A young security firm guards depots, solar farms and building sites at night. Its guards walk the same rounds in all weathers, and it wants a four-wheeled patrol robot to take over most of them, look about with a camera, and carry a guard's kit lashed on top. The first ten must be at work within six months.

The robot runs on paving, gravel and short grass. It goes through 600 mm gates and travels in a van, where two people lift it. It will hit posts and walls, and must drive on afterwards. Anyone beside it must be able to stop it by hand, and a stopped robot must stay put on a slope, yet a person must be able to push it away.

The maker designs and assembles in a small workshop. Within a day's drive it has suppliers for machining, casting, sheet metal, welding, printing, most kinds of plastic moulding, coating and circuit boards.

| Need | Target |
|---|---|
| Volume | 50 a year |
| Payload on top | 20 kg |
| Speed on the level, loaded | at least 1 m/s |
| Slope to climb and park on, loaded | 15 degrees |
| Turning round | on a path 1.2 m wide |
| Length, width, height | at most 1,000 x 550 x 400 mm |
| Mass without payload | at most 40 kg |
| Ground clearance | at least 45 mm |
| Running time | 4 h at 100 W average, 24 V supply |
| Camera's view | all round without unwinding; 30 degrees down to straight up |
| Push on one end corner | 720 N, nothing touching a wheel |
| Weather | IP65; 35 °C in full sun |
| Cost | at most €9,000 to build; €15,000 for all tooling |

---

**What the rounds ask of the machine**

I budget 30 kg for the bare robot. Summed piece by piece it comes nearer 33.4 kg, so with 20 kg of payload I size everything for 54 kg, or 132 N on each wheel. Three cases govern: the slope, a turn on the spot, and a corner driven into a post.

**Decisions**

1. **Turn by skidding, on fixed axles.** Front wheels steered by 30 degrees on a 632 mm wheelbase turn about a point 632 / tan 30 = 1,095 mm away, too far for a 1.2 m path. Skid steering sweeps a circle of about 980 mm. It costs torque: at friction 0.8 each wheel needs 0.8 x 132 N x 316/376 x 0.1 m = 8.9 N m.

2. **200 mm foam-filled tyres.** They can't go flat. The lowest points, the heads of the metal bushes under the floor, clear the ground by 53.8 mm. A 180 mm tyre would leave 43.8, below the limit.

3. **One gearmotor for each wheel.** One motor a side would need a 632 mm chain run through the middle bay, where the electronics belong. Each 0.32 N m motor with a 36:1 planetary gearhead gives 0.32 x 36 x 0.8 = 9.2 N m, and 18 at its peak. The slope asks 54 x 9.81 x sin 15° x 0.1 / 4 = 3.4 N m, plus rolling drag. At 4,000 rpm the robot does 1.16 m/s. Four wheels at their peak push 4 x 18 / 0.1 = 720 N if the tyres grip, just the corner load in the brief.

4. **Narrow ends, wide middle.** The motors lie tail to tail across each end. The gearheads stand outside the shell in turned aluminium housings, which leaves open space between hull and tyre for mud to fall through.

5. **Wheel bearings apart from the gearhead.** A keyed stub axle runs in two 6904 bearings, 27 mm between centres. With 265 N on the wheel and 500 N sideways on its tread, the outer one sees 500 x 100/27 + 265 x 47.5/27 = 2.3 kN, of the 3.7 it bears.

6. **A metal frame inside a floating plastic shell.** Welded sheet could carry and seal at once, but this cross-shaped hull would need many folds and tight welds on every robot. An injection mould for an 820 mm shell would swallow the tooling budget. A rotomoulded HDPE tub needs one simple mould. It grows, though: 336 mm x 40 K x 126 millionths = 1.7 mm more than aluminium at the outermost screws. So it carries only the panel parts, and floats on foam with 2 mm of play round 20 metal bushes.

7. **The battery tray as backbone.** This 2 mm aluminium channel, 130 x 48, ties the two axle cradles together. For a 3 g bump under full drive I estimate 140 N m; over a section modulus of 2,550 mm³ that is 55 MPa.

8. **A plastic deck on two aluminium beams.** A metal deck would shut in the antenna, which lies under the nose. The 15 mm ASA plate is ribbed beneath; two 20 mm square tubes carry the load to eight pillars with the plate. The rail's screws sit outside the gasket, so they can't leak into the hull.

9. **Milled aluminium bumpers.** Their tips stop about 6 mm from the tread. I estimate that 720 N bends a tip by 1 mm; in a plastic thirty times less stiff it would reach the tyre. Each bumper stands on two posts that pass through the shell to the frame.

10. **A belt and a slip ring for panning.** A flat stepper gives 0.14 N m against about 0.12 of drag, too little directly. A 4:1 belt makes it 0.56 and leaves the centre free for the slip ring, so the head turns without end. A slotted disc gives angle and home.

11. **A ball for tilting.** A 0.18 N m servo inside it works against an estimated 0.04 N m of drag. Pegs stop it at 40 degrees down and 100 up. Ball and yoke are laser-sintered PA12: no moulds, and the yoke's curved cable duct comes free.

12. **Stopping and parking.** A stop button stands on each end wall, since a rear one alone would lie 0.94 m from someone beside the front. The antenna's plate ends 6 mm behind the front one's contacts. The buttons are in series and have two channels. One drops the contactor and the brakes, the other disables the motor drivers and the turret's supply. Each spring-applied brake holds 0.6 x 36 = 21.6 N m at its wheel. A switch lifts the brakes only while a hand holds it in.

**Bought**

- Gearmotors, brakes, two dual drivers, tyres, bearings and seals
- 25.6 V, 20 Ah lithium iron phosphate battery, fuses, contactor, brake chopper
- Computer, camera, antenna, stepper, servo, slip ring, belt and pulleys

**Making fifty a year**

- **Tub:** rotomoulded, 4 mm thick. The router cuts its rim and floor seats, since a moulded wall varies too much to seal on.
- **Deck:** routed from plate in one set-up, face down.
- **Sheet pieces:** laser-cut, mostly from 5052 aluminium, with few bends.
- **Cheeks, bumpers:** milled from 6061. **Housings, carriers, rims:** turned from 6061. **Axles, spindle:** turned stainless steel.
- **Rail:** two bent steel rods with one bend radius, welded to 24 posts and powder-coated.
- **Gaskets:** cut from foam and rubber sheet.

**Leads**

Bundles run in P-clips along both sides of the battery. None passes over it, so it lifts straight out. The deck's leads hang in a loop with plugs. In the ball, two thin leads make a loose turn about the tilt axis and take its travel by bending.

**Order of assembly**

1. Lower the floor frame into the tub; slide a cradle into each end; set the bumpers on from outside and screw them from inside.
2. Fit the battery tray with its drivers and screw it to the cheeks.
3. Push the four bench-built drives in through the walls.
4. Fit panel parts, electronics and harness, then strap in the battery.
5. Build rail, turret, beams and pan drive onto the deck.
6. Plug in the deck, lower it over two guide pins, and screw its pillars from beneath.
7. Bolt on the wheels.

For service, eight screws under the floor free the deck.

**Check against the brief**

| Target | Verdict |
|---|---|
| 50 a year, first ten in six months | One mould to wait for; schedule to be tested |
| Payload 20 kg | Beams not yet shown to hold: with all of it over one of a beam's inner holes in a 3 g bump, 153 MPa of about 170, without the deck's own weight or fatigue at the holes. Both are to be worked out, and the tubes' walls thickened if need be. The plastic plate, and the rail's hold in it, are to be tested |
| Speed | Met: 1.16 m/s |
| Slope | Climb met: 3.4 N m plus drag, of 9 rated. Parking needs tyre grip of tan 15° = 0.27; to be tested on wet ground, as are driving and turning on gravel and short grass |
| Turning | Met: about 0.98 m, or 1.07 with buffers 46 mm deep. On dry paving it takes 8.9 N m, nearly all of the 9 rated; the peak is 18 |
| Size | Met without buffers: 908 x 480 x 341 mm. Buffers 46 mm deep take up the whole length limit, 908 + 2 x 46 = 1,000 mm, so the built length is to be measured; round the tips they make it at most 2 x (227 + 46) = 546 mm wide, which still passes a 600 mm gate |
| Mass | Met on the estimate of 33.4 kg, over my own 30 kg budget; to be weighed. Two people lift 33.4 / 2 = 16.7 kg each; where they grip, and whether it holds, is to be worked out. The changes below may add 40 - 33.4 = 6.6 kg at most, and past 0.6 kg the loads worked out for 54 kg must be reckoned anew |
| Clearance | 53.8 mm on new, unloaded tyres, which leaves 8.8 for sag and wear. The tread is 7 deep, so the sag is to be measured and a wear limit set |
| Running time | Met by calculation with a new, warm battery: 25.6 x 20 x 0.9 / 100 = 4.6 h. Age and cold can take only 0.6 h of it, so its capacity on a winter night and its service life are to be worked out |
| View | Travel met: endless pan, 40 down to 100 up. View downward missed: the deck hides all that lies more than about 10 degrees down ahead, and 18 to the sides. The height limit bars a turret tall enough, so fixed cameras on the rail, high enough to see over the buffers, must cover the rest; their number, height and leads are to be worked out. Sight at night isn't shown: the window is smoke-tinted and the model has no lamp, so the light that the camera needs must be worked out |
| Corner push | Estimated 1 mm of bend in a gap of about 6; to be tested, as is a blow at full speed, 54 x 1.16² / 2 = 36 J. At 75 MPa for each mm of bend, a bare tip yields after 275 / 75 = 3.7 mm, or 720 x 3.7² / 2 = 4,900 N mm = 5 J, and then folds onto the tyre, so each bumper needs a soft buffer; the length limit leaves 46 mm for it. Whether that keeps the blow under the tip's 720 x 3.7 = 2,660 N is to be tested |
| IP65 | To be tested |
| 35 °C in sun | Estimated 54 °C inside; to be tested. Such batteries usually bear 60 °C in use but only 45 on charge, so it must cool before charging; the other parts' limits are to be checked |
| Stop by hand, then push away | Partly missed. Stopping is met without buffers: one of the two buttons is at most 0.51 m from anyone beside the robot; the buffers must leave room for a palm at both. The brakes lift only with the main switch on and some charge left, so the release switch needs a small reserve battery, with its own circuit to lift them at 24 V and then hold them at 7, since a steady 24 V would put 1.4 x (24/7)² = 16 W into each 1.4 W coil; the reserve's size and charging are to be worked out, and the effort of pushing is to be tested |
| Cost | Not costed; rotomoulded tub, printed turret and bought drives serve it, but building and tooling must both be priced before release |

I accept two weak spots. Without springs, a wheel can lift on rough ground. The deck's screws are reached only from below, so a battery change is a workshop job. A third stays open: kit taller than about 302 - 235 = 67 mm hides part of the camera's all-round view. How tall it will be, I must ask the buyer, and the fixed cameras must then see past it.

One I can't accept: the bumpers have no contact switch, so the robot would push on against a person. Their buffers must hold a strip that cuts the drives and sets the brakes, and then lets the robot only back away; the safe speed near people is to be worked out.

The model that follows doesn't yet have the buffers with their strip, the fixed cameras, or the brakes' reserve battery with its circuit, and all of them hold up its release.

design.py (build123d, millimetres) builds the pieces and their assembly, and ends with product, the parts list, where each made piece names the folder of its shop programs. Its other words: bodies: what moves as one, the first standing still; joins: how the copies of a body hold; joints: a tree, each at 0 in the pose drawn; stops: copies that meet at the end of a range; couples: gears, screws, belts and cables; rolls: how it runs on the floor; cables: drawn only; order: each copy with the way it comes from, and how far; show: about six seconds of the product at work; along: threaded on before the wire is fixed; carries: the load of its use; yearly: how many are made in a year; spec: the ratings, loads, sizes and flows of such a product; drives: what moves each axis; tools: tool points with their payload. Part 1 of 4:

FILE: design.py
"""Skid-steered patrol robot with a pan-tilt ball camera. X forward, Y left, Z up."""
import math
from collections import namedtuple
from functools import cache

from build123d import *


# Axes
AXLE_X, AXLE_Z, TYRE_Y = 316, 100, 204
TILT_Z = 302
TILT_RANGE = (-40, 100)  # the pan axis turns without end
WHEELS = [("front left", 1, 1, 0), ("front right", 1, -1, 0), ("rear left", -1, 1, 180), ("rear right", -1, -1, 180)]  # name, end, side, turn
ENDS = (0, 180)

# Plan: the rail's centre line, from which tub and deck are offset
HALF_L, HALF_W, PLAN_R = 411, 227, 40
NOSE_Y, WAIST, SHOULDER_X = 80, (244, 104), 188

# Tub
TUB_Z0, TUB_Z1, TUB_INSET, TUB_LEAN, TUB_EDGE_R = 58, 224, 1, 3, 6
TUB_END = HALF_L - TUB_INSET
CHIN_X = 371  # the floor ends here and rises at 45 degrees
RECESS_L, RECESS_H, RECESS_Z, RECESS_CROWN, RECESS_R = 282, 106, 140, 7, 26
RECESS_DEPTH, RECESS_FLANK, RECESS_STEPS = 7, 21, (0, 0.2, 0.35, 0.5, 0.65, 0.8, 0.93)
TUB_WALL, MOUTH_INSET = 4, 19  # wall, and the inner edge of the sealing flange
SEAT_Y, SEAT_X0, SEAT_Z1 = 84, 272, 141  # sunk flat seats for the drive housings
POD_SIZE, POD_OUT, POD_ROOT_R = (48, 42), 14, 2  # boss on each end wall that carries a stop button out over the bumper, to just short of its face
# The tub floats on the frame, on foam seals: in 40 K it grows 1.7 more than the frame at the outermost screws, and its wall scatters by 0.8
TUB_FLOAT, TUB_CLEAR = 2, 1.5  # play each way in its holes, and the least gap to its moulded inside
RIM_Z, FLOOR_SEAT_T, FLOOR_SEAT_D = 223, 3.2, 38  # the rim and the seats under the floor are routed, both measured from the inner floor
FLOOR_Z = TUB_Z0 + TUB_WALL

# Deck and rail
DECK_Z, DECK_T, DECK_PROUD = 235, 15, 7
DECK_Z0 = DECK_Z - DECK_T
RAIL_Z, RAIL_D, POST_D, NOSE_POST_Y = 266, 8, 8, 26
POST_COPE_R, POST_COPE, POST_TAP, POST_HOLE = 5, 1.5, 11, 5  # the wide holes let the deck grow under the rail
BAND_T, GROOVE_INSET, GROOVE_DEPTH = 3, 21, 8  # groove for the tub's rim
RIB_INSET, RIB_W, RIB_X, POCKET_DEPTH, POCKET_R, TURRET_PAD_X = 27, 14, 130, 10, 7, 42  # underside
GASKET_INSETS, GASKET_T = (7, 17), 10  # soft foam, which follows the rim as the tub gives; like the housings' gaskets it is drawn free, midway in its gap
FLAT_SEAL_T, FLAT_SEAL_GAP = 1, 0.8  # rubber under turret base and panel parts, free and squeezed
WALL_SEAL_T, WALL_SEAL_GAP, WALL_SEAL_BORE = 10, 6, 60  # foam under the drive housings, stretched onto their spigots; 7.5 if the wall gives way to the cheek
HULL_WASHER_D, HULL_WASHER_T, HULL_WASHER_GAP = 30, 3, 2  # firm foam under the hull bushes, free and squeezed: it holds the tub up against the deck's gasket
BUSH_D, BUSH_L = 12, FLOOR_SEAT_T + HULL_WASHER_GAP  # the hull's screws are tightened on these
SKID_D, SKID_TOP_D, SKID_T, SKID_EDGE = 34, 16, 3, 0.6  # each bush's head is a 15 degree ramp round its sunk screw
SEAL_WASHER_T, BASE_SEAT_D, BASE_SEAT_DEPTH = 1.2, 12.5, 1.5  # bonded washers, and their seats under the deck

# Bumpers
BUMPER_X, BUMPER_Z0, BUMPER_H, BUMPER_T = 454, 107, 63, 8
TIP_R, TIP_Y, TIP_X = 70, 168, 421  # the tips stop 6 short of the tread
BUMPER_STEPS = [(431, 152), (416, 74)]  # back face, half width
BUMPER_Z = BUMPER_Z0 + BUMPER_H / 2
BUMPER_BREAK, BUMPER_CORNER_R = 0.3, 0.5  # chamfer on the edges of top and underside, round on the upright edges
BUMPER_BOLT_Y, BUMPER_TAP = 35, 21  # two M8, high enough for a key to pass over the motors
BUMPER_WALL, BUMPER_WEB, BUMPER_POCKET_END = 4, 22, 148  # pockets from below, and the solid round each screw
PAD_W, PAD_H, PAD_T, PAD_POCKET = 108, 52, 24, 10  # foam in a pocket of the back, squeezed to 16
PAD_X = TUB_END - 3  # the pad is drawn free, into the tub's wall and the pocket's floor
BUMPER_SPACER_D = 20  # posts through wall and pad

# Wheels; heights are measured outward from the tyre's middle plane
TYRE_R, TREAD_DEPTH, LUG_PAIRS = 100, 7, 14
LIP_R, LIP_IN, LIP_OUT = 48, 18.5, 22
WHEEL_PCD, WHEEL_BOLTS = 34, 5
DISC_FACE, WELL_FACE, RING_CREST, RING_R, BOSS_D, BOSS_FACE = 11, 9, 16.5, 29, 16, 15
SLOT_R, SLOT_W, SLOT_ARC, SLOTS = 36.5, 3.5, 68, 4
BEAD_R, HUB_FACE, RIM_SPLIT, BARREL_T, WHEEL_PILOT, PILOT_END = 42, 3, 6, 3, 14, 8.5
RIM_TAP = 6

# Turret
FOOT_R, WAIST_R, WAIST_Z, BALL_R, WINDOW_R = 42, 37, 283, 38.5, 25
CHEEK_Y, CHEEK_R, CHEEK_FOOT, SCOOP_R = 31, 21, 18.5, 37.5
SKIRT_Z, SKIRT_R, YOKE_Z, BALL_PLAY = DECK_Z + 1, 37.5, 250, 0.8  # inside of the skirt
BALL_FLAT, BALL_WALL, WINDOW_X, WINDOW_T, APERTURE_R = 30.5, 2.5, 27, 3, 22
TRUNNION_D, TRUNNION_END, TILT_BEARING, TILT_SEAT_D = 10.04, 23, (10, 19, 5), 18.95
PIVOT_RING, GLAND_D, GLAND_DEPTHS = (10, 1), 11.82, (5.3, 6.8)  # O-ring on each trunnion, behind the bearing: 11 % of squeeze, in silicone grease
PEG_D, PEG_L, PEG_R, PEG_ANGLE, PEG_PLAY = 4, 2.3, 14, 60, 0.3  # the tilt's end stops: a peg on each flat of the ball runs in a groove of the cheek
DUCT_D, DUCT_Y, DUCT_Z, DUCT_R = 3.8, 34, 258, 7.5  # the way of the ball's two leads through the left cheek
LEAD_D, LOOP_R, LOOP_Y, EYE_Y, EYE_Z = 1.8, 18, 20, 13, 21  # in the ball they make a loose turn about the tilt axis, from an eye that holds them
YOKE_SCREW_X, YOKE_SCREW_Z, YOKE_PEG_X, SCREW_SEAT_Y = 24, 257, 14, 7
BALL_SCREWS = [(-20, 20), (-20, -20)]  # x, z
BULKHEAD_X, CAMERA_X, CAMERA_HOLES = 7, 12, 28
SERVO_Y, SERVO_EARS, SERVO_EAR_T = -11.8, (8.6, -19.2), 2.5  # underside, holes and thickness of the servo's ears
SERVO_CASE, SERVO_TOP, SERVO_COLLAR = (22.8, 12.2, 22.7), 6.8, 10.8  # heights above the ears' underside
SPLINE_D, SPLINE_L, SPLINE_TEETH, SPLINE_GRIP = 4.8, 3, 21, 2.6
HORN_AF, HORN_L, HORN_FLOOR = 7, 6, 1.2  # splined brass hub on the servo's shaft
HORN_SOCKET = (6.96, 6.2)  # its hexagon in the right trunnion: across flats, depth

# Frame
FRAME_T, FRAME_INSET, FRAME_X = 3, 24, 356
FRAME_Z = FLOOR_Z + FRAME_T
SHEET_T, SHEET_R = 3, 4  # cradles
CHEEK_W, CHEEK_H, CHEEK_T, CHEEK_SCREW_Z, CHEEK_TAP = 72, 69, 15, 19, 9
CRADLE_FLOOR_Y, CRADLE_NECK_Y, CRADLE_EAR_Y, CRADLE_EAR_Z, CRADLE_WALL_Z, CRADLE_SHOULDER_Z = 63, 64, 78, 74, 110, 134
CRADLE_BOLTS = (40, 80)
CHEEK_FACE = SEAT_Y - TUB_WALL - TUB_CLEAR
CHEEK_MID = CHEEK_FACE - CHEEK_T / 2
BRACKET_X0, BRACKET_T = AXLE_X + CHEEK_W / 2 + SHEET_T, 12
BRACKET_Y, BRACKET_TOP_Y, BRACKET_LEG, BRACKET_BAR = 77, 50, 16, (114, 156)  # an arch on the cradle's front wall; its bar from and to these heights
BUMPER_SPACER_L = BUMPER_STEPS[1][0] + PAD_POCKET - BRACKET_X0 - BRACKET_T
TRAY_T, TRAY_R, TRAY_L, TRAY_W, TRAY_H, TRAY_BOLTS = 2, 2.5, 550, 130, 48, (307, 92)  # walls and stops leave the battery 0.5 all round
BLOCK, BLOCK_SCREW_Z, BLOCK_TAP = (20, 12, 62), (93, 105), 10  # corner blocks tie the tray's walls to the cheeks
BLOCK_X = AXLE_X - CHEEK_W / 2 - SHEET_T - BLOCK[0] / 2
GUIDE_AF, GUIDE_D, GUIDE_TIP_D, GUIDE_NOSE, GUIDE_TAPER = 10, 8, 3, 12, 6  # two pins on the left lead the deck down, and only one way round
GUIDE_Z0, GUIDE_Z1 = CRADLE_EAR_Z + BLOCK[2], DECK_Z0 + 10
TRAY_Z = FRAME_Z + TRAY_T
BEAM_Y, BEAM_S, BEAM_WALL, BEAM_L, BEAM_SCREW_X, PLATE_SCREW_X = 45, 20, 2, 690, 330, 100
BEAM_Z, SLEEVE_D, SLEEVE_BORE = DECK_Z0 - BEAM_S, 12, 6
BEAM_FLOAT = 1  # play of the outer screws: in 45 K the deck grows 1.0 more than the beams there
PILLAR_AF, PILLAR_X, SIDE_PILLAR_Y, PILLAR_TAP = 13, 258, 193, 16  # the side pillars' bushes carry the tub close to its flanks

# Wheel drive: stations outward from the robot's middle plane
MOTOR_TAIL, MOTOR_Y0, GEAR_Y0, GEAR_FACE = 20, 29, 75, 137
MOTOR_D, GEAR_D, GEAR_PILOT, GEAR_PCD, GEAR_SHAFT, GEAR_RATIO = 57, 52, 32, 40, 12, 36
BRAKE_D, BRAKE_PCD, BRAKE_L, BRAKE_LEAD_Z = 48, 40, 14, 9
SPIGOT_D, SPIGOT_L, FLANGE_T, FLANGE_D, FLANGE_SIZE, FLANGE_BOLTS = 62, 9, 13, 100, (80, 72), (60, 56)
HOUSING_BORE, HOUSING_WEB, HOUSING_HEAD_Y, HOUSING_END, HEAD_D = 53, 6, 137, 153, 66  # the flange's screws pass the head with 1.2 to spare
CARRIER_PILOT, CARRIER_PILOT_L, CARRIER_FLANGE_T, CARRIER_PCD, CARRIER_TAP = 50, 4.5, 6, 58, 9
NOSE_D, NOSE_END = 47, 198
# A pair of bearings is tight on one ring only. Bearing and its inner ring's outside; seat and journal; seal; DIN 472 circlip (groove, thickness); the shoulders' bore
Pair = namedtuple("Pair", "bearing ring seat journal seal clip bore")
# 6904, H7 and k5: 265 N on the wheel and 500 N sideways on its tread put 2.3 kN on the outer one, which bears 3.7
WHEEL_PAIR = Pair((20, 37, 9), 25.4, 37.01, 20.01, (22, 40, 7), (39, 1.5), 33)
PAN_PAIR = Pair((20, 32, 7), 23.8, 31.98, 19.98, (22, 35, 7), (33.7, 1.2), 29)  # 6804, N7 and g6: the spindle slides out by hand, with the head on it
BEARING_DEPTH, SPACER_L, INNER_SPACER = 10, 18, (20.2, 23.6)  # from the seal's mouth to the first bearing; between the two; the inner rings' spacer
SHAFT_D, SHAFT_END_D = 20, 19.98
RING_T, GROOVE_W, SHAFT_GROOVE_D = 1.2, 1.3, 19  # DIN 471 circlip
AXLE_Y0, AXLE_BORE_L, AXLE_FLANGE_D, AXLE_FLANGE_T = 144, 19, 44, 8
KEY_W, KEY_L, KEY_Y, KEY_TO = 4, 16, 153, 7.8  # DIN 6885
HUB_Y = TYRE_Y + HUB_FACE

# Pan drive
BASE_D, BASE_FLANGE_D, BASE_FLANGE_T, BASE_PCD, BASE_L = 40, 72, 6, 60, 45
BASE_Z = DECK_Z + FLAT_SEAL_GAP + BASE_FLANGE_T
SPINDLE_FLANGE_D, SPINDLE_FLANGE_T, SPINDLE_PCD, SPINDLE_BORE, SPINDLE_Z0, SPINDLE_PILOT = 54, 4, 44, 12.5, 179, (20, 2.5)
PLATE_T, PLATE_X0, PLATE_X1, PLATE_W = 3, -135, 120, 110
PLATE_Z = BEAM_Z - PLATE_T
BELT_PITCH, BELT_TEETH, PULLEY_TEETH, BELT_CENTRES = 2, 140, (80, 20), 87.92  # GT2
PULLEY_Z, PULLEY_L, PULLEY_HUB_L = 195, 16, 7
NEMA_HOLES, NEMA_PILOT, BELT_TAKE_UP = 31, 22, 3  # NEMA 17
DISC_D, DISC_T, DISC_PCD, DISC_SLOTS, DISC_TRACK_R = 76, 1, 36, 36, 34.5
SENSOR_X, SENSOR_HOLES = -46, 19
SLIP_RING, SLIP_SHAFT_D, SLIP_SHAFT_L, SLIP_FLATS = (12.4, 20), 6, 8, 5
HEAD_PLUG, HEAD_PLUG_Z = (12.4, 24), 220  # in the spindle's mouth: the head's leads meet the slip ring's
STAY_W, STAY_H, STAY_LEG_R, STAY_STUD_R, STAY_ANGLE = 14, 25, 43, 57, -45  # keeps the slip ring's shaft from turning

# Electrics
BATTERY, BATTERY_PAD_T, STRAP_X, STRAP_W, STRAP_FOOT_Y, STRAP_SCREW_Y = (290, 125, 90), 2, 90, 24, 92, 83
BATTERY_Z = TRAY_Z + BATTERY_PAD_T
STRAP_PAD_T, STRAP_PAD_GAP, STOP_S, STOP_L = 6, 4, 16, 110  # foam under the straps, free and squeezed; bars at the battery's ends
STANDOFF_L = 10
STRAP_Z = FLOOR_Z + STANDOFF_L
DRIVER_X, DRIVER_HOLES = 205, (64, 104)
SHELF_Y, SHELF_SIZE, SHELF_MOUNTS, MOUNT_H = 150, (236, 104), (216, 84), 15
SHELF_Z = FRAME_Z + MOUNT_H
COMPUTER_X, COMPUTER_HOLES = 48, (86, 58)
BOARD_T, BOARD_EDGE = 1.6, 5
POWER_BOARD, POWER_BOARD_AT = (110, 70), (63, -140)
CONTROL_BOARD, CONTROL_BOARD_X = (90, 66), -55
TURRET_BOARD, TURRET_BOARD_X = (70, 62), -97
CONTACTOR_AT, FUSE_AT, BRANCH_AT, CHOPPER_AT, FOOT_HOLES = (-43, -145), (-92, -145), (-7, -145), (167, -125), 66
PANEL_Z, STOP_Y, CHARGE_Y = 194, 17, -26
SWITCH_X, RELEASE_X, VENT_X, SIDE_PANEL_Z = -10, -84, 60, 150  # in the left flank's dish, away from the wheels
ANTENNA_X, ANTENNA_D, ANTENNA_H, ANTENNA_PLATE = 344, 54, 13, (302, 372)  # in the nose, ahead of the load; its ground plate from and to these x, 6 short of the front stop button's contacts
CLIP_X, CLIP_Y, SWITCH_CLIP, DECK_CLIP = 140, 102, (-200, 90), (-137, 44)  # where the leads are held
CLIP_T, CLIP_REACH, CLIP_POST_L, TALL_POST_L, DECK_POST_L = 1.2, 8, 60, 90, 20  # band, and from the bundle's side to the screw
CLIP_D, SWITCH_CLIP_D, DECK_CLIP_D = 10, 12, 4

CLEAR = {2: 2.4, 3: 3.4, 4: 4.5, 5: 5.5, 6: 6.6, 8: 9}
PITCH = {2: 0.4, 3: 0.5, 4: 0.7, 5: 0.8, 6: 1.0, 8: 1.25}
SUNK_HEAD = 2.24  # ISO 10642, times the thread
CLINCH = {5: (6.4, 8.7, 2), 6: (8.7, 11, 4)}  # shank, body, height
STANDOFF_D = {3: 4.2, 4: 7.1}
UP = (Align.CENTER, Align.CENTER, Align.MIN)
DOWN = (Align.CENTER, Align.CENTER, Align.MAX)
FLIP = Rot(180, 0, 0)


def grid(dx, dy, x=0, y=0):
    return [(x + i * dx / 2, y + j * dy / 2) for i in (1, -1) for j in (1, -1)]


def ring(pcd, count, start=0):
    return [polar(pcd / 2, start + 360 * k / count) for k in range(count)]


def polar(r, degrees):
    return r * math.cos(math.radians(degrees)), r * math.sin(math.radians(degrees))


def along_y(x, y, z, way=1):
    return Plane((x, y, z), x_dir=(1, 0, 0), z_dir=(0, way, 0)).location


def board_holes(size, x=0, y=0):
    return grid(size[0] - 2 * BOARD_EDGE, size[1] - 2 * BOARD_EDGE, x, y)


def tap_drill_depth(d, thread):
    return thread + 1.5 * PITCH[d] + 0.1


def drilled(d, depth, tap_depth=0):
    """What a 140 degree drill takes out below z = 0; with tap_depth, a tapped hole of thread d."""
    core = d - PITCH[d] if tap_depth else d
    thread = [(d / 2, 0), (d / 2, -tap_depth), (core / 2, -tap_depth)] if tap_depth else [(core / 2, 0)]
    return turned([(0, 0), *thread, (core / 2, -depth), (0, -depth - core / 2 / math.tan(math.radians(70)))])


def tapped(d, thread):
    return drilled(d, tap_drill_depth(d, thread), thread)


def turned(profile):
    """A closed profile of (radius, height) points, revolved about z."""
    with BuildPart() as body:
        with BuildSketch(Plane.XZ):
            Polygon(*profile, align=None)
        revolve(axis=Axis.Z)
    return body.part


def bent_section(line, t, r):
    """Section of a sheet t thick about the middle line given, with inside radius r."""
    with BuildSketch() as section:
        with BuildLine():
            FilletPolyline(*line, radius=r + t / 2)
            offset(amount=t / 2, kind=Kind.INTERSECTION)
        make_face()
        for end, before in ((line[0], line[1]), (line[-1], line[-2])):  # square ends
            way = (Vector(end) - Vector(before)).normalized()
            with Locations(Vector(end)):
                Rectangle(t, t, rotation=math.degrees(math.atan2(way.Y, way.X)))
            with Locations(Vector(end) + way * t):
                Rectangle(2 * t, 2 * t, rotation=math.degrees(math.atan2(way.Y, way.X)), mode=Mode.SUBTRACT)
    return section.sketch


# ---------------------------------------------------------------- hull
def plan_corners(inset=0, lean=0):
    """Nose, waist and shoulder of the front left quarter, moved in by inset, and by lean on all sides but the end."""
    points = [(HALF_L, 0), (HALF_L, NOSE_Y), WAIST, (SHOULDER_X, HALF_W), (0, HALF_W)]
    sides = []
    for k, (a, b) in enumerate(zip(points, points[1:])):
        n = Vector(b[1] - a[1], a[0] - b[0]).normalized()
        sides.append((n.X, n.Y, n.dot(Vector(a)) - inset - (lean if k else 0)))
    return [((c * e - b * f) / (a * e - b * d), (a * f - c * d) / (a * e - b * d)) for (a, b, c), (d, e, f) in zip(sides, sides[1:])]


def plan_points(inset=0, lean=0):
    quarter = plan_corners(inset, lean)
    left = quarter + [(-x, y) for x, y in reversed(quarter)]
    return left + [(-x, -y) for x, y in left]


@cache
def plan(inset=0, lean=0):
    """The cross-shaped outline of tub, deck and rail."""
    waist_y = plan_corners(inset, lean)[1][1]
    with BuildSketch() as outline:
        Polygon(*plan_points(inset, lean), align=None)
        corners = outline.vertices()
        fillet([v for v in corners if abs(abs(v.Y) - waist_y) < 0.001], PLAN_R + inset)
        fillet([v for v in outline.vertices() if any(v.distance_to(c) < 0.001 for c in corners)], PLAN_R - inset)
    return outline.sketch


def plan_bends():
    """Each bend of the rail in the front left quarter: start, end, heading before, angle."""
    path = [Vector(HALF_L, 0), *map(Vector, plan_corners()), Vector(0, HALF_W)]
    bends = []
    for a, b, c in zip(path, path[1:], path[2:]):
        before, after = (b - a).normalized(), (c - b).normalized()
        angle = math.degrees(math.atan2(before.cross(after).Z, before.dot(after)))
        reach = PLAN_R * math.tan(math.radians(abs(angle)) / 2)
        bends.append((b - before * reach, b + after * reach, math.degrees(math.atan2(before.Y, before.X)), angle))
    return bends


def post_places():
    """x, y and the rail's heading at each of the 24 posts."""
    quarter = [(p.X, p.Y, a) for start, end, heading, angle in plan_bends() for p, a in ((start, heading), (end, heading + angle))]
    quarter[0] = (HALF_L, NOSE_POST_Y, 90)
    return [(i * x, j * y, i * j * a) for i in (1, -1) for j in (1, -1) for x, y, a in quarter]


def lean_at(z):
    return TUB_LEAN * (TUB_Z1 - z) / (TUB_Z1 - TUB_Z0)


def flank():
    """Plane on the outside of the right flank, z outward."""
    lean = math.atan2(TUB_LEAN, TUB_Z1 - TUB_Z0)
    return Plane((0, TUB_INSET + lean_at(RECESS_Z) - HALF_W, RECESS_Z), x_dir=(1, 0, 0), z_dir=(0, -math.cos(lean), -math.sin(lean)))


def recess_depth(t):
    return RECESS_DEPTH * (1 - math.cos(math.pi * t)) / 2 - 0.15


def side_panel(x):
    """Plane on the floor of the left flank's dish, z outward."""
    return Plane(Rot(0, 0, 180) * flank().location * Pos(-x, SIDE_PANEL_Z - RECESS_Z, -recess_depth(RECESS_STEPS[-1])))


def rear_panel(y, out=0):
    return Plane((-TUB_END - out, y, PANEL_Z), x_dir=(0, -1, 0), z_dir=(-1, 0, 0))


def axle_plane(end, side):
    """z outward along an axle from the robot's middle plane, y up."""
    return Plane((end * AXLE_X, 0, AXLE_Z), x_dir=(-side, 0, 0), z_dir=(0, side, 0))


PANEL_HOLES = [(rear_panel(STOP_Y, POD_OUT), 22.3), (rear_panel(CHARGE_Y), 16.2),
               (side_panel(SWITCH_X), 22.3), (side_panel(VENT_X), 12.2), (side_panel(RELEASE_X), 16.2),
              (Plane(Rot(0, 0, 180) * rear_panel(STOP_Y, POD_OUT).location), 22.3)]  # the front stop button
SPIGOT_SLOT, SCREW_SLOT = (SPIGOT_D + 2 * TUB_FLOAT, SPIGOT_D + TUB_CLEAR), (CLEAR[5] + 2 * TUB_FLOAT, CLEAR[5] + TUB_CLEAR)
BUMPER_BOLTS = [(side * BUMPER_BOLT_Y, 0) for side in (1, -1)]
CRADLE_SCREWS = [p for end in (1, -1) for p in grid(*CRADLE_BOLTS, end * AXLE_X)]
BEAM_PILLARS, SIDE_PILLARS = grid(2 * PILLAR_X, 2 * BEAM_Y), grid(2 * RIB_X, 2 * SIDE_PILLAR_Y)
HULL_SCREWS = CRADLE_SCREWS + grid(*TRAY_BOLTS) + BEAM_PILLARS + SIDE_PILLARS


def recess_outline(inset):
    x, z = RECESS_L / 2 - inset, RECESS_H / 2 - inset
    with BuildSketch() as outline:
        with BuildLine():
            ThreePointArc((x, z - RECESS_CROWN), (0, z), (-x, z - RECESS_CROWN))
            Line((-x, z - RECESS_CROWN), (-x, RECESS_CROWN - z))
            ThreePointArc((-x, RECESS_CROWN - z), (0, -z), (x, RECESS_CROWN - z))
            Line((x, RECESS_CROWN - z), (x, z - RECESS_CROWN))
        make_face()
        fillet(outline.vertices(), RECESS_R - inset * 0.7)
    return outline.sketch


def recess(wall):
    """The dish in the right flank: its sides fall in an S from the wall to its floor."""
    sections = []
    for t in RECESS_STEPS:
        slope = math.atan(RECESS_DEPTH * math.pi / 2 / RECESS_FLANK * math.sin(math.pi * t))
        sections.append(flank().offset(-wall * math.cos(slope) - recess_depth(t)) * recess_outline(RECESS_FLANK * t - wall * math.sin(slope)))
    with BuildPart() as dish:
        loft(sections)
    return dish.part


@cache
def hull(wall=0):
    """The closed moulding's outside or, with wall, the room in it."""
    z0, z1, skew = TUB_Z0 + wall, TUB_Z1 - wall, wall * math.tan(math.radians(22.5))
    seat_y, seat_x, seat_z, chin = SEAT_Y - wall, SEAT_X0 - skew, SEAT_Z1 + skew, CHIN_X - skew
    with BuildPart() as seat:  # its rear and upper flanks slope at 45 degrees
        for rise in (0, 25):
            with BuildSketch(Plane.XZ.offset(seat_y + rise)):
                Polygon((seat_x - rise, 0), (HALF_L, 0), (HALF_L, seat_z + rise), (seat_x - rise, seat_z + rise), align=None)
        loft(ruled=True)
        fillet([e for e in seat.edges() if e.distance_to((seat_x, -seat_y, seat_z)) < 0.001], TUB_EDGE_R + wall)
        mirror(about=Plane.YZ)
        mirror(about=Plane.XZ)
    with BuildPart() as pod:
        with Locations(rear_panel(STOP_Y, POD_OUT - wall)):
            Box(POD_SIZE[0] - 2 * wall, POD_SIZE[1] - 2 * wall, 2 * POD_OUT, align=DOWN)
        fillet(pod.edges(), TUB_EDGE_R - wall)
    dish = recess(wall)
    with BuildPart() as body:
        loft([Pos(0, 0, z) * plan(TUB_INSET + wall, lean_at(z)) for z in (z0, z1)], ruled=True)
        add(seat.part, mode=Mode.SUBTRACT)
        fillet(body.edges().group_by(Axis.Z)[-1], TUB_EDGE_R - wall)
        fillet(body.faces().sort_by(Axis.Z)[0].edges(), TUB_EDGE_R - wall)
        with BuildSketch(Plane.XZ):
            Polygon((chin - 5, z0 - 5), (chin + 50, z0 - 5), (chin + 50, z0 + 50), align=None)
            mirror(about=Plane.YZ)
        extrude(amount=HALF_W, both=True, mode=Mode.SUBTRACT)
        add([pod.part, pod.part.rotate(Axis.Z, 180)])
        fillet(body.edges(Select.NEW), POD_ROOT_R + wall)
        add([dish, dish.rotate(Axis.Z, 180)], mode=Mode.SUBTRACT)
    return body.part


def make_tub():
    outside, inside, mouth = hull(), hull(TUB_WALL), plan(MOUTH_INSET)
    with BuildPart() as tub:
        add(outside)
        add(inside, mode=Mode.SUBTRACT)
        extrude(Pos(0, 0, TUB_Z1 + 1) * mouth, amount=-TUB_WALL - 2, mode=Mode.SUBTRACT)
        split(bisect_by=Plane.XY.offset(RIM_Z), keep=Keep.BOTTOM)
        with Locations(*[Pos(x, y, TUB_Z0) * FLIP for x, y in HULL_SCREWS]):
            CounterBoreHole(BUSH_D / 2 + TUB_FLOAT, FLOOR_SEAT_D / 2, TUB_WALL - FLOOR_SEAT_T, TUB_WALL + 1)
        with BuildSketch(*[axle_plane(end, side).offset(SEAT_Y + 1) for _, end, side, _ in WHEELS]):
            SlotOverall(*SPIGOT_SLOT)
            with GridLocations(*FLANGE_BOLTS, 2, 2):
                SlotOverall(*SCREW_SLOT)
        extrude(amount=-TUB_WALL - 2, mode=Mode.SUBTRACT)
        with Locations(*[Rot(0, 0, a) * Plane.YZ.offset(TUB_END + 1).location * Pos(0, BUMPER_Z) for a in ENDS]), Locations(*BUMPER_BOLTS):
            Cylinder(BUMPER_SPACER_D / 2 + TUB_FLOAT, TUB_WALL + 2, align=DOWN, mode=Mode.SUBTRACT)
        for place, d in PANEL_HOLES:
            with Locations(place.offset(1)):
                Cylinder(d / 2, TUB_WALL + 2, align=DOWN, mode=Mode.SUBTRACT)
    return tub.part


def hull_bush_profile():
    return [(0, 0), (SKID_TOP_D / 2, 0), (SKID_D / 2, SKID_EDGE - SKID_T), (SKID_D / 2, -SKID_T), (BUSH_D / 2, -SKID_T), (BUSH_D / 2, -SKID_T - BUSH_L), (0, -SKID_T - BUSH_L)]


def make_hull_bush():
    """Spans a foam washer and the tub's floor, so that a hull screw clamps metal only; stones ride over its head, which ends on z = 0."""
    blank = turned(hull_bush_profile())
    with BuildPart() as bush:
        add(blank)
        CounterSinkHole(CLEAR[6] / 2, SUNK_HEAD * 6 / 2, counter_sink_angle=90)
    return bush.part


DECK_INSERTS = grid(2 * BEAM_SCREW_X, 2 * BEAM_Y) + grid(2 * PLATE_SCREW_X, 2 * BEAM_Y) + BEAM_PILLARS + SIDE_PILLARS
INSERT_HOLE, INSERT_DEPTH = 6, 11
GUIDES, GUIDE_HOLE = [(end * BLOCK_X, CHEEK_MID) for end in (1, -1)], GUIDE_D + 0.1


def guide_holes():
    """A hole for the front guide pin and a slot for the rear one."""
    with BuildSketch() as holes:
        with Locations(GUIDES[0]):
            Circle(GUIDE_HOLE / 2)
        with Locations(GUIDES[1]):
            SlotCenterToCenter(2 * BEAM_FLOAT, GUIDE_HOLE)
    return holes.sketch


@cache
def deck_pockets():
    """What is routed out between the ribs under the deck."""
    room = plan(RIB_INSET)
    with BuildSketch() as pockets:
        add(room)
        with Locations((0, BEAM_Y), (0, -BEAM_Y)):
            Rectangle(2 * HALF_L, BEAM_S, mode=Mode.SUBTRACT)
        with Locations(*[(x, 0) for x in (0, RIB_X, -RIB_X)]):
            Rectangle(RIB_W, 2 * HALF_W, mode=Mode.SUBTRACT)
        with Locations((PILLAR_X, 0), (-PILLAR_X, 0)):
            Rectangle(RIB_W, 2 * BEAM_Y, mode=Mode.SUBTRACT)
        Rectangle(2 * TURRET_PAD_X, 2 * BEAM_Y, mode=Mode.SUBTRACT)
        with Locations(*grid(2 * HALF_L, 2 * (BEAM_Y + HALF_W / 2))):
            Rectangle(2 * (HALF_L - PILLAR_X), HALF_W, mode=Mode.SUBTRACT)
        with Locations((HALF_L, 0), (-HALF_L, 0)):
            Rectangle(2 * RIB_INSET + 8, 2 * BEAM_Y, mode=Mode.SUBTRACT)
        sharp = [v for face in pockets.faces() for v in face.vertices() if corner_angle(face, v) > 5]
        fillet(sharp, POCKET_R)
    return pockets.sketch


def corner_angle(face, vertex):
    a, b = [e.tangent_at(Vector(vertex)) for e in face.edges() if any(v.distance_to(vertex) < 0.001 for v in e.vertices())]
    return min(a.get_angle(b), 180 - a.get_angle(b))


def make_deck():
    """Underside on z = 0."""
    outline, groove, pockets = plan(-DECK_PROUD), plan(BAND_T - DECK_PROUD) - plan(GROOVE_INSET), deck_pockets()
    guides = guide_holes()
    with BuildPart() as deck:
        extrude(outline, amount=DECK_T, dir=(0, 0, 1))
        extrude(groove, amount=GROOVE_DEPTH, dir=(0, 0, 1), mode=Mode.SUBTRACT)
        extrude(pockets, amount=POCKET_DEPTH, dir=(0, 0, 1), mode=Mode.SUBTRACT)
        extrude(guides, amount=INSERT_DEPTH, dir=(0, 0, 1), mode=Mode.SUBTRACT)
        Hole(BASE_D / 2 + 0.05)
        with Locations(*ring(BASE_PCD, 4, 45)):
            Hole(CLEAR[4] / 2)
        with Locations(*[p[:2] for p in post_places()]):
            Hole(POST_HOLE / 2)
        with Locations(*[Pos(x, y) * FLIP for x, y in DECK_INSERTS]):
            Hole(INSERT_HOLE / 2, INSERT_DEPTH)
        with Locations(*[Pos(x, y) * FLIP for x, y in ring(BASE_PCD, 4, 45)]):
            Hole(BASE_SEAT_D / 2, BASE_SEAT_DEPTH)
    return deck.part


def make_deck_gasket():
    band = plan(GASKET_INSETS[0]) - plan(GASKET_INSETS[1])
    with BuildPart() as gasket:
        extrude(band, amount=GASKET_T, dir=(0, 0, 1))
    return gasket.part


def make_rail():
    """Solid rod, to bear a hand on its long spans. The front half, butt-welded to the rear half at the middle of each side."""
    left = [(0, HALF_W), *reversed(plan_corners())]
    with BuildPart() as rail:
        with BuildLine() as path:
            FilletPolyline(*left, *[(x, -y) for x, y in reversed(left)], radius=PLAN_R)
        with BuildSketch(Plane.YZ):
            with Locations((HALF_W, 0)):
                Circle(RAIL_D / 2)
        sweep(path=path.wire())
    return rail.part


POST_SEAT = RAIL_Z - RAIL_D / 2 - DECK_Z


def make_post():
    thread = tapped(4, POST_TAP)
    with BuildPart() as post:
        Cylinder(POST_D / 2, POST_SEAT + POST_COPE, align=UP)
        with Locations((0, 0, POST_SEAT + POST_COPE_R)):  # coped for the rail, along x
            Cylinder(POST_COPE_R, 2 * POST_D, rotation=(0, 90, 0), mode=Mode.SUBTRACT)
        add(thread, rotation=(180, 0, 0), mode=Mode.SUBTRACT)
    return post.part


def bumper_outline():
    """Plan of a bumper, its front face on x = 0."""
    reach = TIP_X - BUMPER_X + TIP_R
    outer, inner = [(TIP_X - BUMPER_X, TIP_Y + math.sqrt(r ** 2 - reach ** 2)) for r in (TIP_R, TIP_R - BUMPER_T)]
    (x1, y1), (x2, y2) = [(x - BUMPER_X, y) for x, y in BUMPER_STEPS]
    with BuildSketch() as outline:
        with BuildLine():
            Line((0, 0), (0, TIP_Y))
            RadiusArc((0, TIP_Y), outer, -TIP_R)
            Line(outer, inner)
            RadiusArc(inner, (-BUMPER_T, TIP_Y), TIP_R - BUMPER_T)
            Polyline((-BUMPER_T, TIP_Y), (-BUMPER_T, y1), (x1, y1), (x1, y2), (x2, y2), (x2, 0))
            mirror(about=Plane.XZ)
        make_face()
        fillet([v for v in outline.vertices() if any(math.dist((v.X, abs(v.Y)), corner) < 0.001 for corner in (outer, inner, (x1, y1), (x2, y2)))], BUMPER_CORNER_R)
    return outline.sketch


def bumper_pockets():
    """Three slots, milled from below."""
    inner, outer = BUMPER_BOLT_Y - BUMPER_WEB / 2, BUMPER_BOLT_Y + BUMPER_WEB / 2
    wing, middle = BUMPER_X - BUMPER_STEPS[0][0], BUMPER_X - BUMPER_STEPS[1][0] - PAD_POCKET
    with BuildSketch() as pockets:
        with Locations((-middle / 2, 0)):
            SlotOverall(2 * inner, middle - 2 * BUMPER_WALL, rotation=90)
        with Locations(*[(-wing / 2, side * (outer + BUMPER_POCKET_END) / 2) for side in (1, -1)]):
            SlotOverall(BUMPER_POCKET_END - outer, wing - 2 * BUMPER_WALL, rotation=90)
    return pockets.sketch


def pad_pocket():
    with BuildSketch() as pocket:
        RectangleRounded(PAD_W + 2, PAD_H + 2, 9)
    return pocket.sketch


def make_bumper():
    """Aluminium, since its tips stand close to the tyres: the drives' whole push, 720 N on one corner, bends the tip 1 mm, at 75 MPa."""
    outline, pockets, pocket, thread = bumper_outline(), bumper_pockets(), pad_pocket(), tapped(8, BUMPER_TAP)
    back = Plane((BUMPER_STEPS[1][0] - BUMPER_X, 0, 0), x_dir=(0, -1, 0), z_dir=(-1, 0, 0))
    with BuildPart() as bumper:
        extrude(outline, amount=BUMPER_H / 2, both=True)
        extrude(Pos(0, 0, -BUMPER_H / 2) * pockets, amount=BUMPER_H - BUMPER_WALL, dir=(0, 0, 1), mode=Mode.SUBTRACT)
        levels = bumper.edges().group_by(Axis.Z)
        chamfer(levels[0] + levels[-1], BUMPER_BREAK)
        extrude(back * pocket, amount=-PAD_POCKET, mode=Mode.SUBTRACT)
        with Locations(back.offset(-PAD_POCKET)), Locations(*BUMPER_BOLTS):
            add(thread, mode=Mode.SUBTRACT)
    return bumper.part


def make_bumper_spacer():
    """A post from the bracket, through the tub's wall, to the bumper."""
    with BuildPart() as post:
        Cylinder(BUMPER_SPACER_D / 2, BUMPER_SPACER_L, align=UP)
        Hole(CLEAR[8] / 2)
    return post.part


def flat_part(width, height, t, radius, holes=()):
    """A rounded rectangular blank on z = 0; holes: (diameter, places)."""
    with BuildPart() as blank:
        with BuildSketch():
            RectangleRounded(width, height, radius)
            for d, places in holes:
                with Locations(*places):
                    Circle(d / 2, mode=Mode.SUBTRACT)
        extrude(amount=t)
    return blank.part


def make_bumper_pad():
    return flat_part(PAD_W, PAD_H, PAD_T, 8, [(BUMPER_SPACER_D, BUMPER_BOLTS)])


# ---------------------------------------------------------------- frame
STRAP_STANDOFFS = grid(2 * STRAP_X, 2 * STRAP_SCREW_Y)
SHELF_STUDS = grid(*SHELF_MOUNTS, 0, SHELF_Y)
FOOT_STUDS = [(x, y + side * FOOT_HOLES / 2) for x, y in (CONTACTOR_AT, FUSE_AT, BRANCH_AT, CHOPPER_AT) for side in (1, -1)]
DRIVER_STUDS = [p for end in (1, -1) for p in grid(*DRIVER_HOLES, end * DRIVER_X)]
FLOOR_POSTS = grid(2 * CLIP_X, 2 * (CLIP_Y + CLIP_D / 2 + CLIP_REACH)) + [(SWITCH_CLIP[0] - SWITCH_CLIP_D / 2 - CLIP_REACH, side * SWITCH_CLIP[1]) for side in (1, -1)]


def make_floor_frame():
    outline = plan(FRAME_INSET)
    with BuildPart() as frame:
        with BuildSketch() as blank:
            add(outline)
            Rectangle(2 * FRAME_X, 2 * HALF_W, mode=Mode.INTERSECT)
            fillet([v for v in blank.vertices() if abs(v.X) > FRAME_X - 0.001], 5)
            with Locations((0, 0)):  # windows under battery tray and shelf
                RectangleRounded(260, 90, 15, mode=Mode.SUBTRACT)
            with Locations((0, SHELF_Y - 5)):
                RectangleRounded(180, 80, 15, mode=Mode.SUBTRACT)
            for d, places in ((CLEAR[6], HULL_SCREWS), (4, SHELF_STUDS + FOOT_STUDS + FLOOR_POSTS), (STANDOFF_D[4], STRAP_STANDOFFS),
                              (STANDOFF_D[3], board_holes(POWER_BOARD, *POWER_BOARD_AT))):
                with Locations(*places):
                    Circle(d / 2, mode=Mode.SUBTRACT)
        extrude(amount=FRAME_T)
    return frame.part


TRAY_HOLES = [(CLEAR[6], BEAM_PILLARS + grid(*TRAY_BOLTS)), (4, DRIVER_STUDS)]
TRAY_NUTS = [(end * BLOCK_X, z - FRAME_Z) for end in (1, -1) for z in BLOCK_SCREW_Z]  # x, z on each wall


def make_battery_tray():
    """The robot's backbone, from cradle to cradle: a 3 g bump under full drive, 140 N m, stresses it to 55 MPa."""
    y, z = (TRAY_W - TRAY_T) / 2, TRAY_T / 2
    section = bent_section([(-y, TRAY_H), (-y, z), (y, z), (y, TRAY_H)], TRAY_T, TRAY_R)
    with BuildPart() as tray:
        extrude(Plane.YZ * section, amount=TRAY_L / 2, both=True)
        for d, places in TRAY_HOLES:
            with Locations(*places):
                Hole(d / 2)
        with Locations(Plane.XZ), Locations(*TRAY_NUTS):
            Hole(CLINCH[5][0] / 2)
    return tray.part


BLOCK_HOLE_Z = [AXLE_Z + side * CHEEK_SCREW_Z - CRADLE_EAR_Z for side in (-1, 1)]


def make_corner_block():
    """Stands on z = 0 with the tray's wall at -y; a cheek's two rear screws pass through it."""
    thread = tapped(5, BLOCK_TAP)
    with BuildPart() as block:
        Box(*BLOCK, align=UP)
        with Locations(Plane.YZ), Locations(*[(0, z) for z in BLOCK_HOLE_Z]):
            Hole(CLEAR[5] / 2)
        with Locations(*[along_y(0, BLOCK[1] / 2, z - CRADLE_EAR_Z) for z in BLOCK_SCREW_Z]):
            CounterSinkHole(CLEAR[5] / 2, SUNK_HEAD * 5 / 2, counter_sink_angle=90)
        with Locations((0, 0, BLOCK[2])):  # for a guide pin's stud
            add(thread, mode=Mode.SUBTRACT)
    return block.part


GUIDE_L = GUIDE_Z1 - GUIDE_Z0


def guide_pin_profile():
    shoulder = GUIDE_L - GUIDE_NOSE
    return [(0, 0), (0.6 * GUIDE_AF, 0), (0.6 * GUIDE_AF, shoulder), (GUIDE_D / 2, shoulder), (GUIDE_D / 2, GUIDE_L - GUIDE_TAPER), (GUIDE_TIP_D / 2, GUIDE_L), (0, GUIDE_L)]


def make_guide_pin():
    blank, thread = turned(guide_pin_profile()), tapped(5, PILLAR_TAP)
    with BuildPart() as pin:
        with BuildSketch():
            RegularPolygon(GUIDE_AF / 2, 6, major_radius=False)
        extrude(amount=GUIDE_L)
        add(blank, mode=Mode.INTERSECT)
        add(thread, rotation=(180, 0, 0), mode=Mode.SUBTRACT)
    return pin.part


STRAP_TOP = BATTERY_Z + BATTERY[2] + STRAP_PAD_GAP + TRAY_T - STRAP_Z
STRAP_LEG_Y = TRAY_W / 2 + 0.5 + TRAY_T / 2
STRAP_LINE = [(side * y, z) for side in (-1, 1) for y, z in ((STRAP_LEG_Y, STRAP_TOP - TRAY_T / 2), (STRAP_LEG_Y, TRAY_T / 2), (STRAP_FOOT_Y, TRAY_T / 2))[::side]]


def make_battery_strap():
    section = bent_section(STRAP_LINE, TRAY_T, TRAY_R)
    with BuildPart() as strap:
        extrude(Plane.YZ * section, amount=STRAP_W / 2, both=True)
        with Locations((0, STRAP_SCREW_Y), (0, -STRAP_SCREW_Y)):
            Hole(CLEAR[4] / 2)
    return strap.part


def make_battery_pad():
    return flat_part(STRAP_W, BATTERY[1] - 10, BATTERY_PAD_T, 3)


def make_strap_pad():
    return flat_part(STRAP_W, BATTERY[1] - 10, STRAP_PAD_T, 3)


def make_battery_stop():
    """Takes the battery's weight when the robot runs into something, and is the nut of two of the tray's screws."""
    with BuildPart() as stop:
        Box(STOP_S, STOP_L, STOP_S, align=UP)
        with GridLocations(0, TRAY_BOLTS[1], 1, 2):
            Hole(6 / 2)
    return stop.part


CHEEK_SCREWS = grid(2 * CHEEK_MID, 2 * CHEEK_SCREW_Z, 0, AXLE_Z - FRAME_Z)  # y, z on the cradle's walls


def make_cradle():
    """A channel across the end bay; its walls are low between their ears, for the motors' leads and the bumper's screws."""
    x, z, top = (CHEEK_W + SHEET_T) / 2, SHEET_T / 2, CRADLE_SHOULDER_Z - FRAME_Z
    section = bent_section([(-x, top), (-x, z), (x, z), (x, top)], SHEET_T, SHEET_R)
    with BuildPart() as cradle:
        extrude(Plane.XZ * section, amount=CRADLE_EAR_Y, both=True)
        with BuildSketch(Plane.YZ):
            with Locations((CRADLE_FLOOR_Y, 0)):
                Rectangle(20, CRADLE_EAR_Z - FRAME_Z, align=Align.MIN)
            mirror(about=Plane.YZ)
            with Locations((0, CRADLE_WALL_Z - FRAME_Z)):
                Rectangle(2 * CRADLE_NECK_Y, CHEEK_H, align=(Align.CENTER, Align.MIN))
            with Locations(*CHEEK_SCREWS):
                Circle(CLEAR[5] / 2)
        extrude(amount=CHEEK_W, both=True, mode=Mode.SUBTRACT)
        with Locations(*grid(*CRADLE_BOLTS)):
            Hole(CLINCH[6][0] / 2)
    return cradle.part


CHEEK_PILOT_L, CHEEK_BORE = CHEEK_FACE - SEAT_Y + SPIGOT_L, MOTOR_D + 1


def make_cheek():
    """Outer face on z = 0. The drive housing's spigot bottoms in it, so that the housing's screws clamp metal and don't crush the tub's wall."""
    thread = tapped(5, CHEEK_TAP)
    with BuildPart() as cheek:
        Box(CHEEK_W, CHEEK_H, CHEEK_T, align=DOWN)
        CounterBoreHole(CHEEK_BORE / 2, SPIGOT_D / 2, CHEEK_PILOT_L)
        CounterSinkHole(SPIGOT_D / 2, SPIGOT_D / 2 + 0.4, 0.4, 90)
        with GridLocations(*FLANGE_BOLTS, 2, 2):
            Hole(5 / 2)
        with Locations(*[Pos(x, y, -CHEEK_T / 2) * Rot(0, math.copysign(90, x), 0) for x, y in grid(CHEEK_W, 2 * CHEEK_SCREW_Z)]):
            add(thread, mode=Mode.SUBTRACT)
    return cheek.part


BRACKET_SCREWS = grid(2 * CHEEK_MID, 2 * CHEEK_SCREW_Z, 0, AXLE_Z - BUMPER_Z)
BRACKET_HOLES = [(CLEAR[5], BRACKET_SCREWS), (CLEAR[8], BUMPER_BOLTS)]


def make_bumper_bracket():
    """Takes the bumper's posts to the edges of both cheeks: a knock of 2.1 kN on a corner stresses it to 185 MPa, of 275."""
    leg = BRACKET_Y - BRACKET_LEG
    half = [(leg, BRACKET_BAR[0]), (leg, CRADLE_EAR_Z), (BRACKET_Y, CRADLE_EAR_Z), (BRACKET_Y, CRADLE_SHOULDER_Z), (BRACKET_TOP_Y, BRACKET_BAR[1])]
    with BuildPart() as bracket:
        with BuildSketch() as blank:
            Polygon(*[(side * y, z - BUMPER_Z) for side in (1, -1) for y, z in half[::side]], align=None)
            fillet(blank.vertices(), 2)
            for d, places in BRACKET_HOLES:
                with Locations(*places):
                    Circle(d / 2, mode=Mode.SUBTRACT)
        extrude(amount=BRACKET_T)
    return bracket.part


BEAM_HOLES = [(side * x, CLEAR[5] + 2 * play, SLEEVE_D + 0.5 + 2 * play)  # place, upper and lower hole
              for x, play in ((PLATE_SCREW_X, 0), (PILLAR_X, BEAM_FLOAT), (BEAM_SCREW_X, BEAM_FLOAT)) for side in (1, -1)]


def make_deck_beam():
    with BuildPart() as beam:
        Box(BEAM_L, BEAM_S, BEAM_S)
        Box(BEAM_L, BEAM_S - 2 * BEAM_WALL, BEAM_S - 2 * BEAM_WALL, mode=Mode.SUBTRACT)
        for x, upper, lower in BEAM_HOLES:
            with Locations((x, 0)):
                Hole(upper / 2)
                Cylinder(lower / 2, BEAM_S, align=DOWN, mode=Mode.SUBTRACT)
    return beam.part


SLEEVE_L = BEAM_S - BEAM_WALL


def make_beam_sleeve():
    """Keeps a screw from crushing the beam."""
    with BuildPart() as sleeve:
        Cylinder(SLEEVE_D / 2, SLEEVE_L, align=UP)
        Hole(SLEEVE_BORE / 2)
    return sleeve.part


BEAM_PILLAR_L, SIDE_PILLAR_L = BEAM_Z - TRAY_Z, DECK_Z0 - FRAME_Z


def pillar(length):
    foot, head = tapped(6, PILLAR_TAP), tapped(5, PILLAR_TAP)
    with BuildPart() as bar:
        with BuildSketch():
            RegularPolygon(PILLAR_AF / 2, 6, major_radius=False)
        extrude(amount=length)
        add(foot, rotation=(180, 0, 0), mode=Mode.SUBTRACT)
        with Locations((0, 0, length)):
            add(head, mode=Mode.SUBTRACT)
    return bar.part


def make_beam_pillar():
    return pillar(BEAM_PILLAR_L)


def make_side_pillar():
    return pillar(SIDE_PILLAR_L)


def make_shelf():
    return flat_part(*SHELF_SIZE, TRAY_T, 6, [(CLEAR[4], grid(*SHELF_MOUNTS)), (CLEAR[3], grid(*COMPUTER_HOLES, COMPUTER_X)),
                                              (STANDOFF_D[3], board_holes(CONTROL_BOARD, CONTROL_BOARD_X))])

def make_antenna_plate():
    """Hangs under the beams' front ends, on their screws; it is the antenna's ground plane."""
    screw_x = BEAM_SCREW_X - sum(ANTENNA_PLATE) / 2
    return flat_part(ANTENNA_PLATE[1] - ANTENNA_PLATE[0], PLATE_W, PLATE_T, 10, [(CLEAR[5], [(screw_x, BEAM_Y), (screw_x, -BEAM_Y)])])


def bare_board(size):
    return flat_part(*size, BOARD_T, 3, [(3.2, board_holes(size))])


def make_power_board():
    return bare_board(POWER_BOARD)


def make_control_board():
    return bare_board(CONTROL_BOARD)


def make_turret_board():
    return bare_board(TURRET_BOARD)


# ---------------------------------------------------------------- wheel drive
def bearing_depths(pair):
    """Inner faces of the two bearings, below the seal's mouth."""
    return BEARING_DEPTH + pair.bearing[2], BEARING_DEPTH + 2 * pair.bearing[2] + SPACER_L


def bore_groove(pair, mouth):
    return pair.clip[0], mouth - BEARING_DEPTH, mouth - BEARING_DEPTH + pair.clip[1] + 0.1


def bearing_bore(pair, mouth, end):
    """Bore for seal, circlip and two bearings, from its mouth down to the far end."""
    seal, seat, step, floor = pair.seal[1] / 2, pair.seat / 2, mouth - pair.seal[2], mouth - bearing_depths(pair)[1]
    return [(seal + 0.5, mouth), (seal, mouth - 0.5), (seal, step), (seat + 0.4, step), (seat, step - 0.4),
            *grooved(seat, bore_groove(pair, mouth))[::-1], (seat, floor), (pair.bore / 2, floor), (pair.bore / 2, end)]


def bearing_shaft(pair, end, mouth):
    """The shaft that runs in that bore, from its free end up to the seal's journal."""
    r, tip, lip, shoulder, groove = pair.journal / 2, SHAFT_END_D / 2, pair.seal[0] / 2, mouth - BEARING_DEPTH, mouth - bearing_depths(pair)[1]
    return [(tip - 0.5, end), (tip, end + 0.5), (tip, groove - GROOVE_W), (SHAFT_GROOVE_D / 2, groove - GROOVE_W), (SHAFT_GROOVE_D / 2, groove),
            (r, groove), (r, shoulder), (lip - 0.3, shoulder), (lip, shoulder + 0.8)]


PILOT_PLAY = 0.04
CARRIER_RING, CARRIER_GROOVE = (47, 1.5), (47.6, -3.1, -1.0)  # O-ring; its groove: diameter, from, to


def grooved(r, groove):
    d, low, high = groove
    return [(r, low), (d / 2, low), (d / 2, high), (r, high)]


def drive_housing_profile():
    spigot, head, end, face = (SPIGOT_D - PILOT_PLAY) / 2, HOUSING_HEAD_Y - SEAT_Y, HOUSING_END - SEAT_Y, GEAR_FACE - SEAT_Y
    return [(spigot - 0.5, -SPIGOT_L), (spigot, 0.5 - SPIGOT_L), (spigot, WALL_SEAL_GAP),
            (FLANGE_D / 2, WALL_SEAL_GAP), (FLANGE_D / 2, FLANGE_T), (SPIGOT_D / 2, FLANGE_T), (SPIGOT_D / 2, head), (HEAD_D / 2, head),
            (HEAD_D / 2, end - 0.5), (HEAD_D / 2 - 0.5, end), (CARRIER_PILOT / 2 + 0.4, end), (CARRIER_PILOT / 2, end - 1),
            (CARRIER_PILOT / 2, face + HOUSING_WEB), (GEAR_PILOT / 2, face + HOUSING_WEB), (GEAR_PILOT / 2, face + 0.4),
            (GEAR_PILOT / 2 + 0.4, face), (HOUSING_BORE / 2, face), (HOUSING_BORE / 2, 0.5 - SPIGOT_L), (HOUSING_BORE / 2 + 0.5, -SPIGOT_L)]


def make_drive_housing():
    """Holds the gearhead outside the tub, whose wall ends at z = 0."""
    end = HOUSING_END - SEAT_Y
    blank = turned(drive_housing_profile())
    thread = tapped(4, CARRIER_TAP)
    with BuildPart() as housing:
        add(blank)
        Box(*FLANGE_SIZE, 4 * end, mode=Mode.INTERSECT)
        with GridLocations(*FLANGE_BOLTS, 2, 2):
            Hole(CLEAR[5] / 2)
        with PolarLocations(GEAR_PCD / 2, 4):
            Hole(CLEAR[5] / 2)
        with Locations((0, 0, end)), PolarLocations(CARRIER_PCD / 2, 4):
            add(thread, mode=Mode.SUBTRACT)
    return housing.part


def make_housing_gasket():
    with BuildPart() as gasket:
        with BuildSketch():
            Rectangle(*FLANGE_SIZE)
            Circle(FLANGE_D / 2, mode=Mode.INTERSECT)
            Circle(WALL_SEAL_BORE / 2, mode=Mode.SUBTRACT)
            with GridLocations(*FLANGE_BOLTS, 2, 2):
                Circle(CLEAR[5] / 2, mode=Mode.SUBTRACT)
        extrude(amount=WALL_SEAL_T)
    return gasket.part


def bearing_carrier_profile():
    pilot, end = (CARRIER_PILOT - PILOT_PLAY) / 2, NOSE_END - HOUSING_END
    return [(pilot - 0.4, -CARRIER_PILOT_L), (pilot, 0.4 - CARRIER_PILOT_L), *grooved(pilot, CARRIER_GROOVE), (pilot, 0),
            (HEAD_D / 2, 0), (HEAD_D / 2, CARRIER_FLANGE_T - 0.5), (HEAD_D / 2 - 0.5, CARRIER_FLANGE_T),
            (NOSE_D / 2 + 1, CARRIER_FLANGE_T), (NOSE_D / 2, CARRIER_FLANGE_T + 1), (NOSE_D / 2, end - 0.5), (NOSE_D / 2 - 0.5, end),
            *bearing_bore(WHEEL_PAIR, end, -CARRIER_PILOT_L)]


def make_bearing_carrier():
    blank = turned(bearing_carrier_profile())
    with BuildPart() as carrier:
        add(blank)
        with PolarLocations(CARRIER_PCD / 2, 4):
            Hole(CLEAR[4] / 2)
    return carrier.part


WHEEL_SPACER, PAN_SPACER = [(pair.bore, pair.bearing[1] - 0.2) for pair in (WHEEL_PAIR, PAN_PAIR)]  # between the outer rings


def spacer_profile(bore, outside):
    r = outside / 2
    return [(bore / 2, 0), (r - 0.3, 0), (r, 0.3), (r, SPACER_L - 0.3), (r - 0.3, SPACER_L), (bore / 2, SPACER_L)]


def make_bearing_spacer():
    return turned(spacer_profile(*WHEEL_SPACER))


def make_pan_spacer():
    return turned(spacer_profile(*PAN_SPACER))


def make_inner_spacer():
    """Backs the first inner ring from the second, so that no force passes the balls while an axle is pressed in."""
    return turned(spacer_profile(*INNER_SPACER))


AXLE_TAP, CHIP_ROOM = 9, 3.5


def axle_profile():
    end, pilot, tip = AXLE_Y0 - HUB_Y, (WHEEL_PILOT - PILOT_PLAY) / 2, PILOT_END - HUB_FACE
    bore, floor = GEAR_SHAFT / 2 + 0.01, end + AXLE_BORE_L + CHIP_ROOM
    return [*bearing_shaft(WHEEL_PAIR, end, NOSE_END - HUB_Y), (WHEEL_PAIR.seal[0] / 2, -AXLE_FLANGE_T), (AXLE_FLANGE_D / 2 - 0.5, -AXLE_FLANGE_T),
            (AXLE_FLANGE_D / 2, 0.5 - AXLE_FLANGE_T), (AXLE_FLANGE_D / 2, 0), (pilot, 0), (pilot, tip - 0.5), (pilot - 0.5, tip), (0, tip),
            (0, floor), (bore, floor), (bore, end + 0.4), (bore + 0.4, end)]


def make_axle():
    """Stub axle with its wheel flange on z = 0. The inner end is bored and keyed for the gearhead's shaft."""
    end, tip = AXLE_Y0 - HUB_Y, PILOT_END - HUB_FACE
    blank = turned(axle_profile())
    thread = tapped(4, AXLE_TAP)
    with BuildPart() as axle:
        add(blank)
        with Locations((0, 0, end)):
            Box(KEY_TO, KEY_W, AXLE_BORE_L, align=(Align.MIN, Align.CENTER, Align.MIN), mode=Mode.SUBTRACT)
        with Locations(Plane.YZ.offset(SHAFT_D / 2)), Locations((0, end + AXLE_BORE_L)):  # the keyway runs out in this hole
            Hole(KEY_W / 2 + 0.25, SHAFT_D / 2)
        with PolarLocations(WHEEL_PCD / 2, WHEEL_BOLTS):
            Hole(4 / 2)
        with Locations((0, 0, tip)):
            add(thread, mode=Mode.SUBTRACT)
    return axle.part


# Gearmotor, bought: its parts stand at their stations along z, from the motor's tail on z = 0
def station(y):
    return y - MOTOR_TAIL


def make_motor_stator():
    low, high, r = station(MOTOR_Y0), station(GEAR_Y0), MOTOR_D / 2
    return turned([(3.05, low), (r, low), (r, high - 1), (r - 1, high), (3.05, high), (3.05, high - 4), (r - 2, high - 4), (r - 2, high - 8),
                   (15.5, high - 8), (15.5, low + 8), (r - 2, low + 8), (r - 2, low + 4), (3.05, low + 4)])


def make_motor_encoder():
    """Tail cap with Hall sensors, encoder and two keyed sockets; the brake rubs on its steel face."""
    high = station(MOTOR_Y0)
    with BuildPart() as cap:
        Cylinder(MOTOR_D / 2, high, align=UP)
        Hole(3.2)
        with Locations((0, 0, high)):
            Hole(15, 5)
        with Locations(*ring(BRAKE_PCD, 3, -90)):
            Cylinder(3 / 2, 7, align=UP, mode=Mode.SUBTRACT)
        with Locations((6, 24, high / 2), (-6, 24, high / 2)):
            Box(10, 8, 6.5, align=(Align.CENTER, Align.MIN, Align.CENTER), mode=Mode.SUBTRACT)
    return cap.part


BRAKE_KEY_Z, TAIL_SHAFT_L = -4.5, 12


def make_motor_rotor():
    """Shaft with encoder disc, magnets and sun pinion."""
    low, high = station(MOTOR_Y0), station(GEAR_Y0)
    blank = turned([(0, -TAIL_SHAFT_L), (2.6, -TAIL_SHAFT_L), (3, 0.4 - TAIL_SHAFT_L), (3, low - 3), (13, low - 3), (13, low - 2), (3, low - 2), (3, low + 8),
                    (15, low + 8), (15, high - 8), (3, high - 8), (3, high + 6), (4.5, high + 6), (4.5, high + 18), (0, high + 18)])
    with BuildPart() as rotor:
        add(blank)
        with BuildSketch(Plane((0, 1.8, BRAKE_KEY_Z), x_dir=(0, 0, 1), z_dir=(0, 1, 0))):
            SlotOverall(8, 2)
        extrude(amount=2, mode=Mode.SUBTRACT)
    return rotor.part
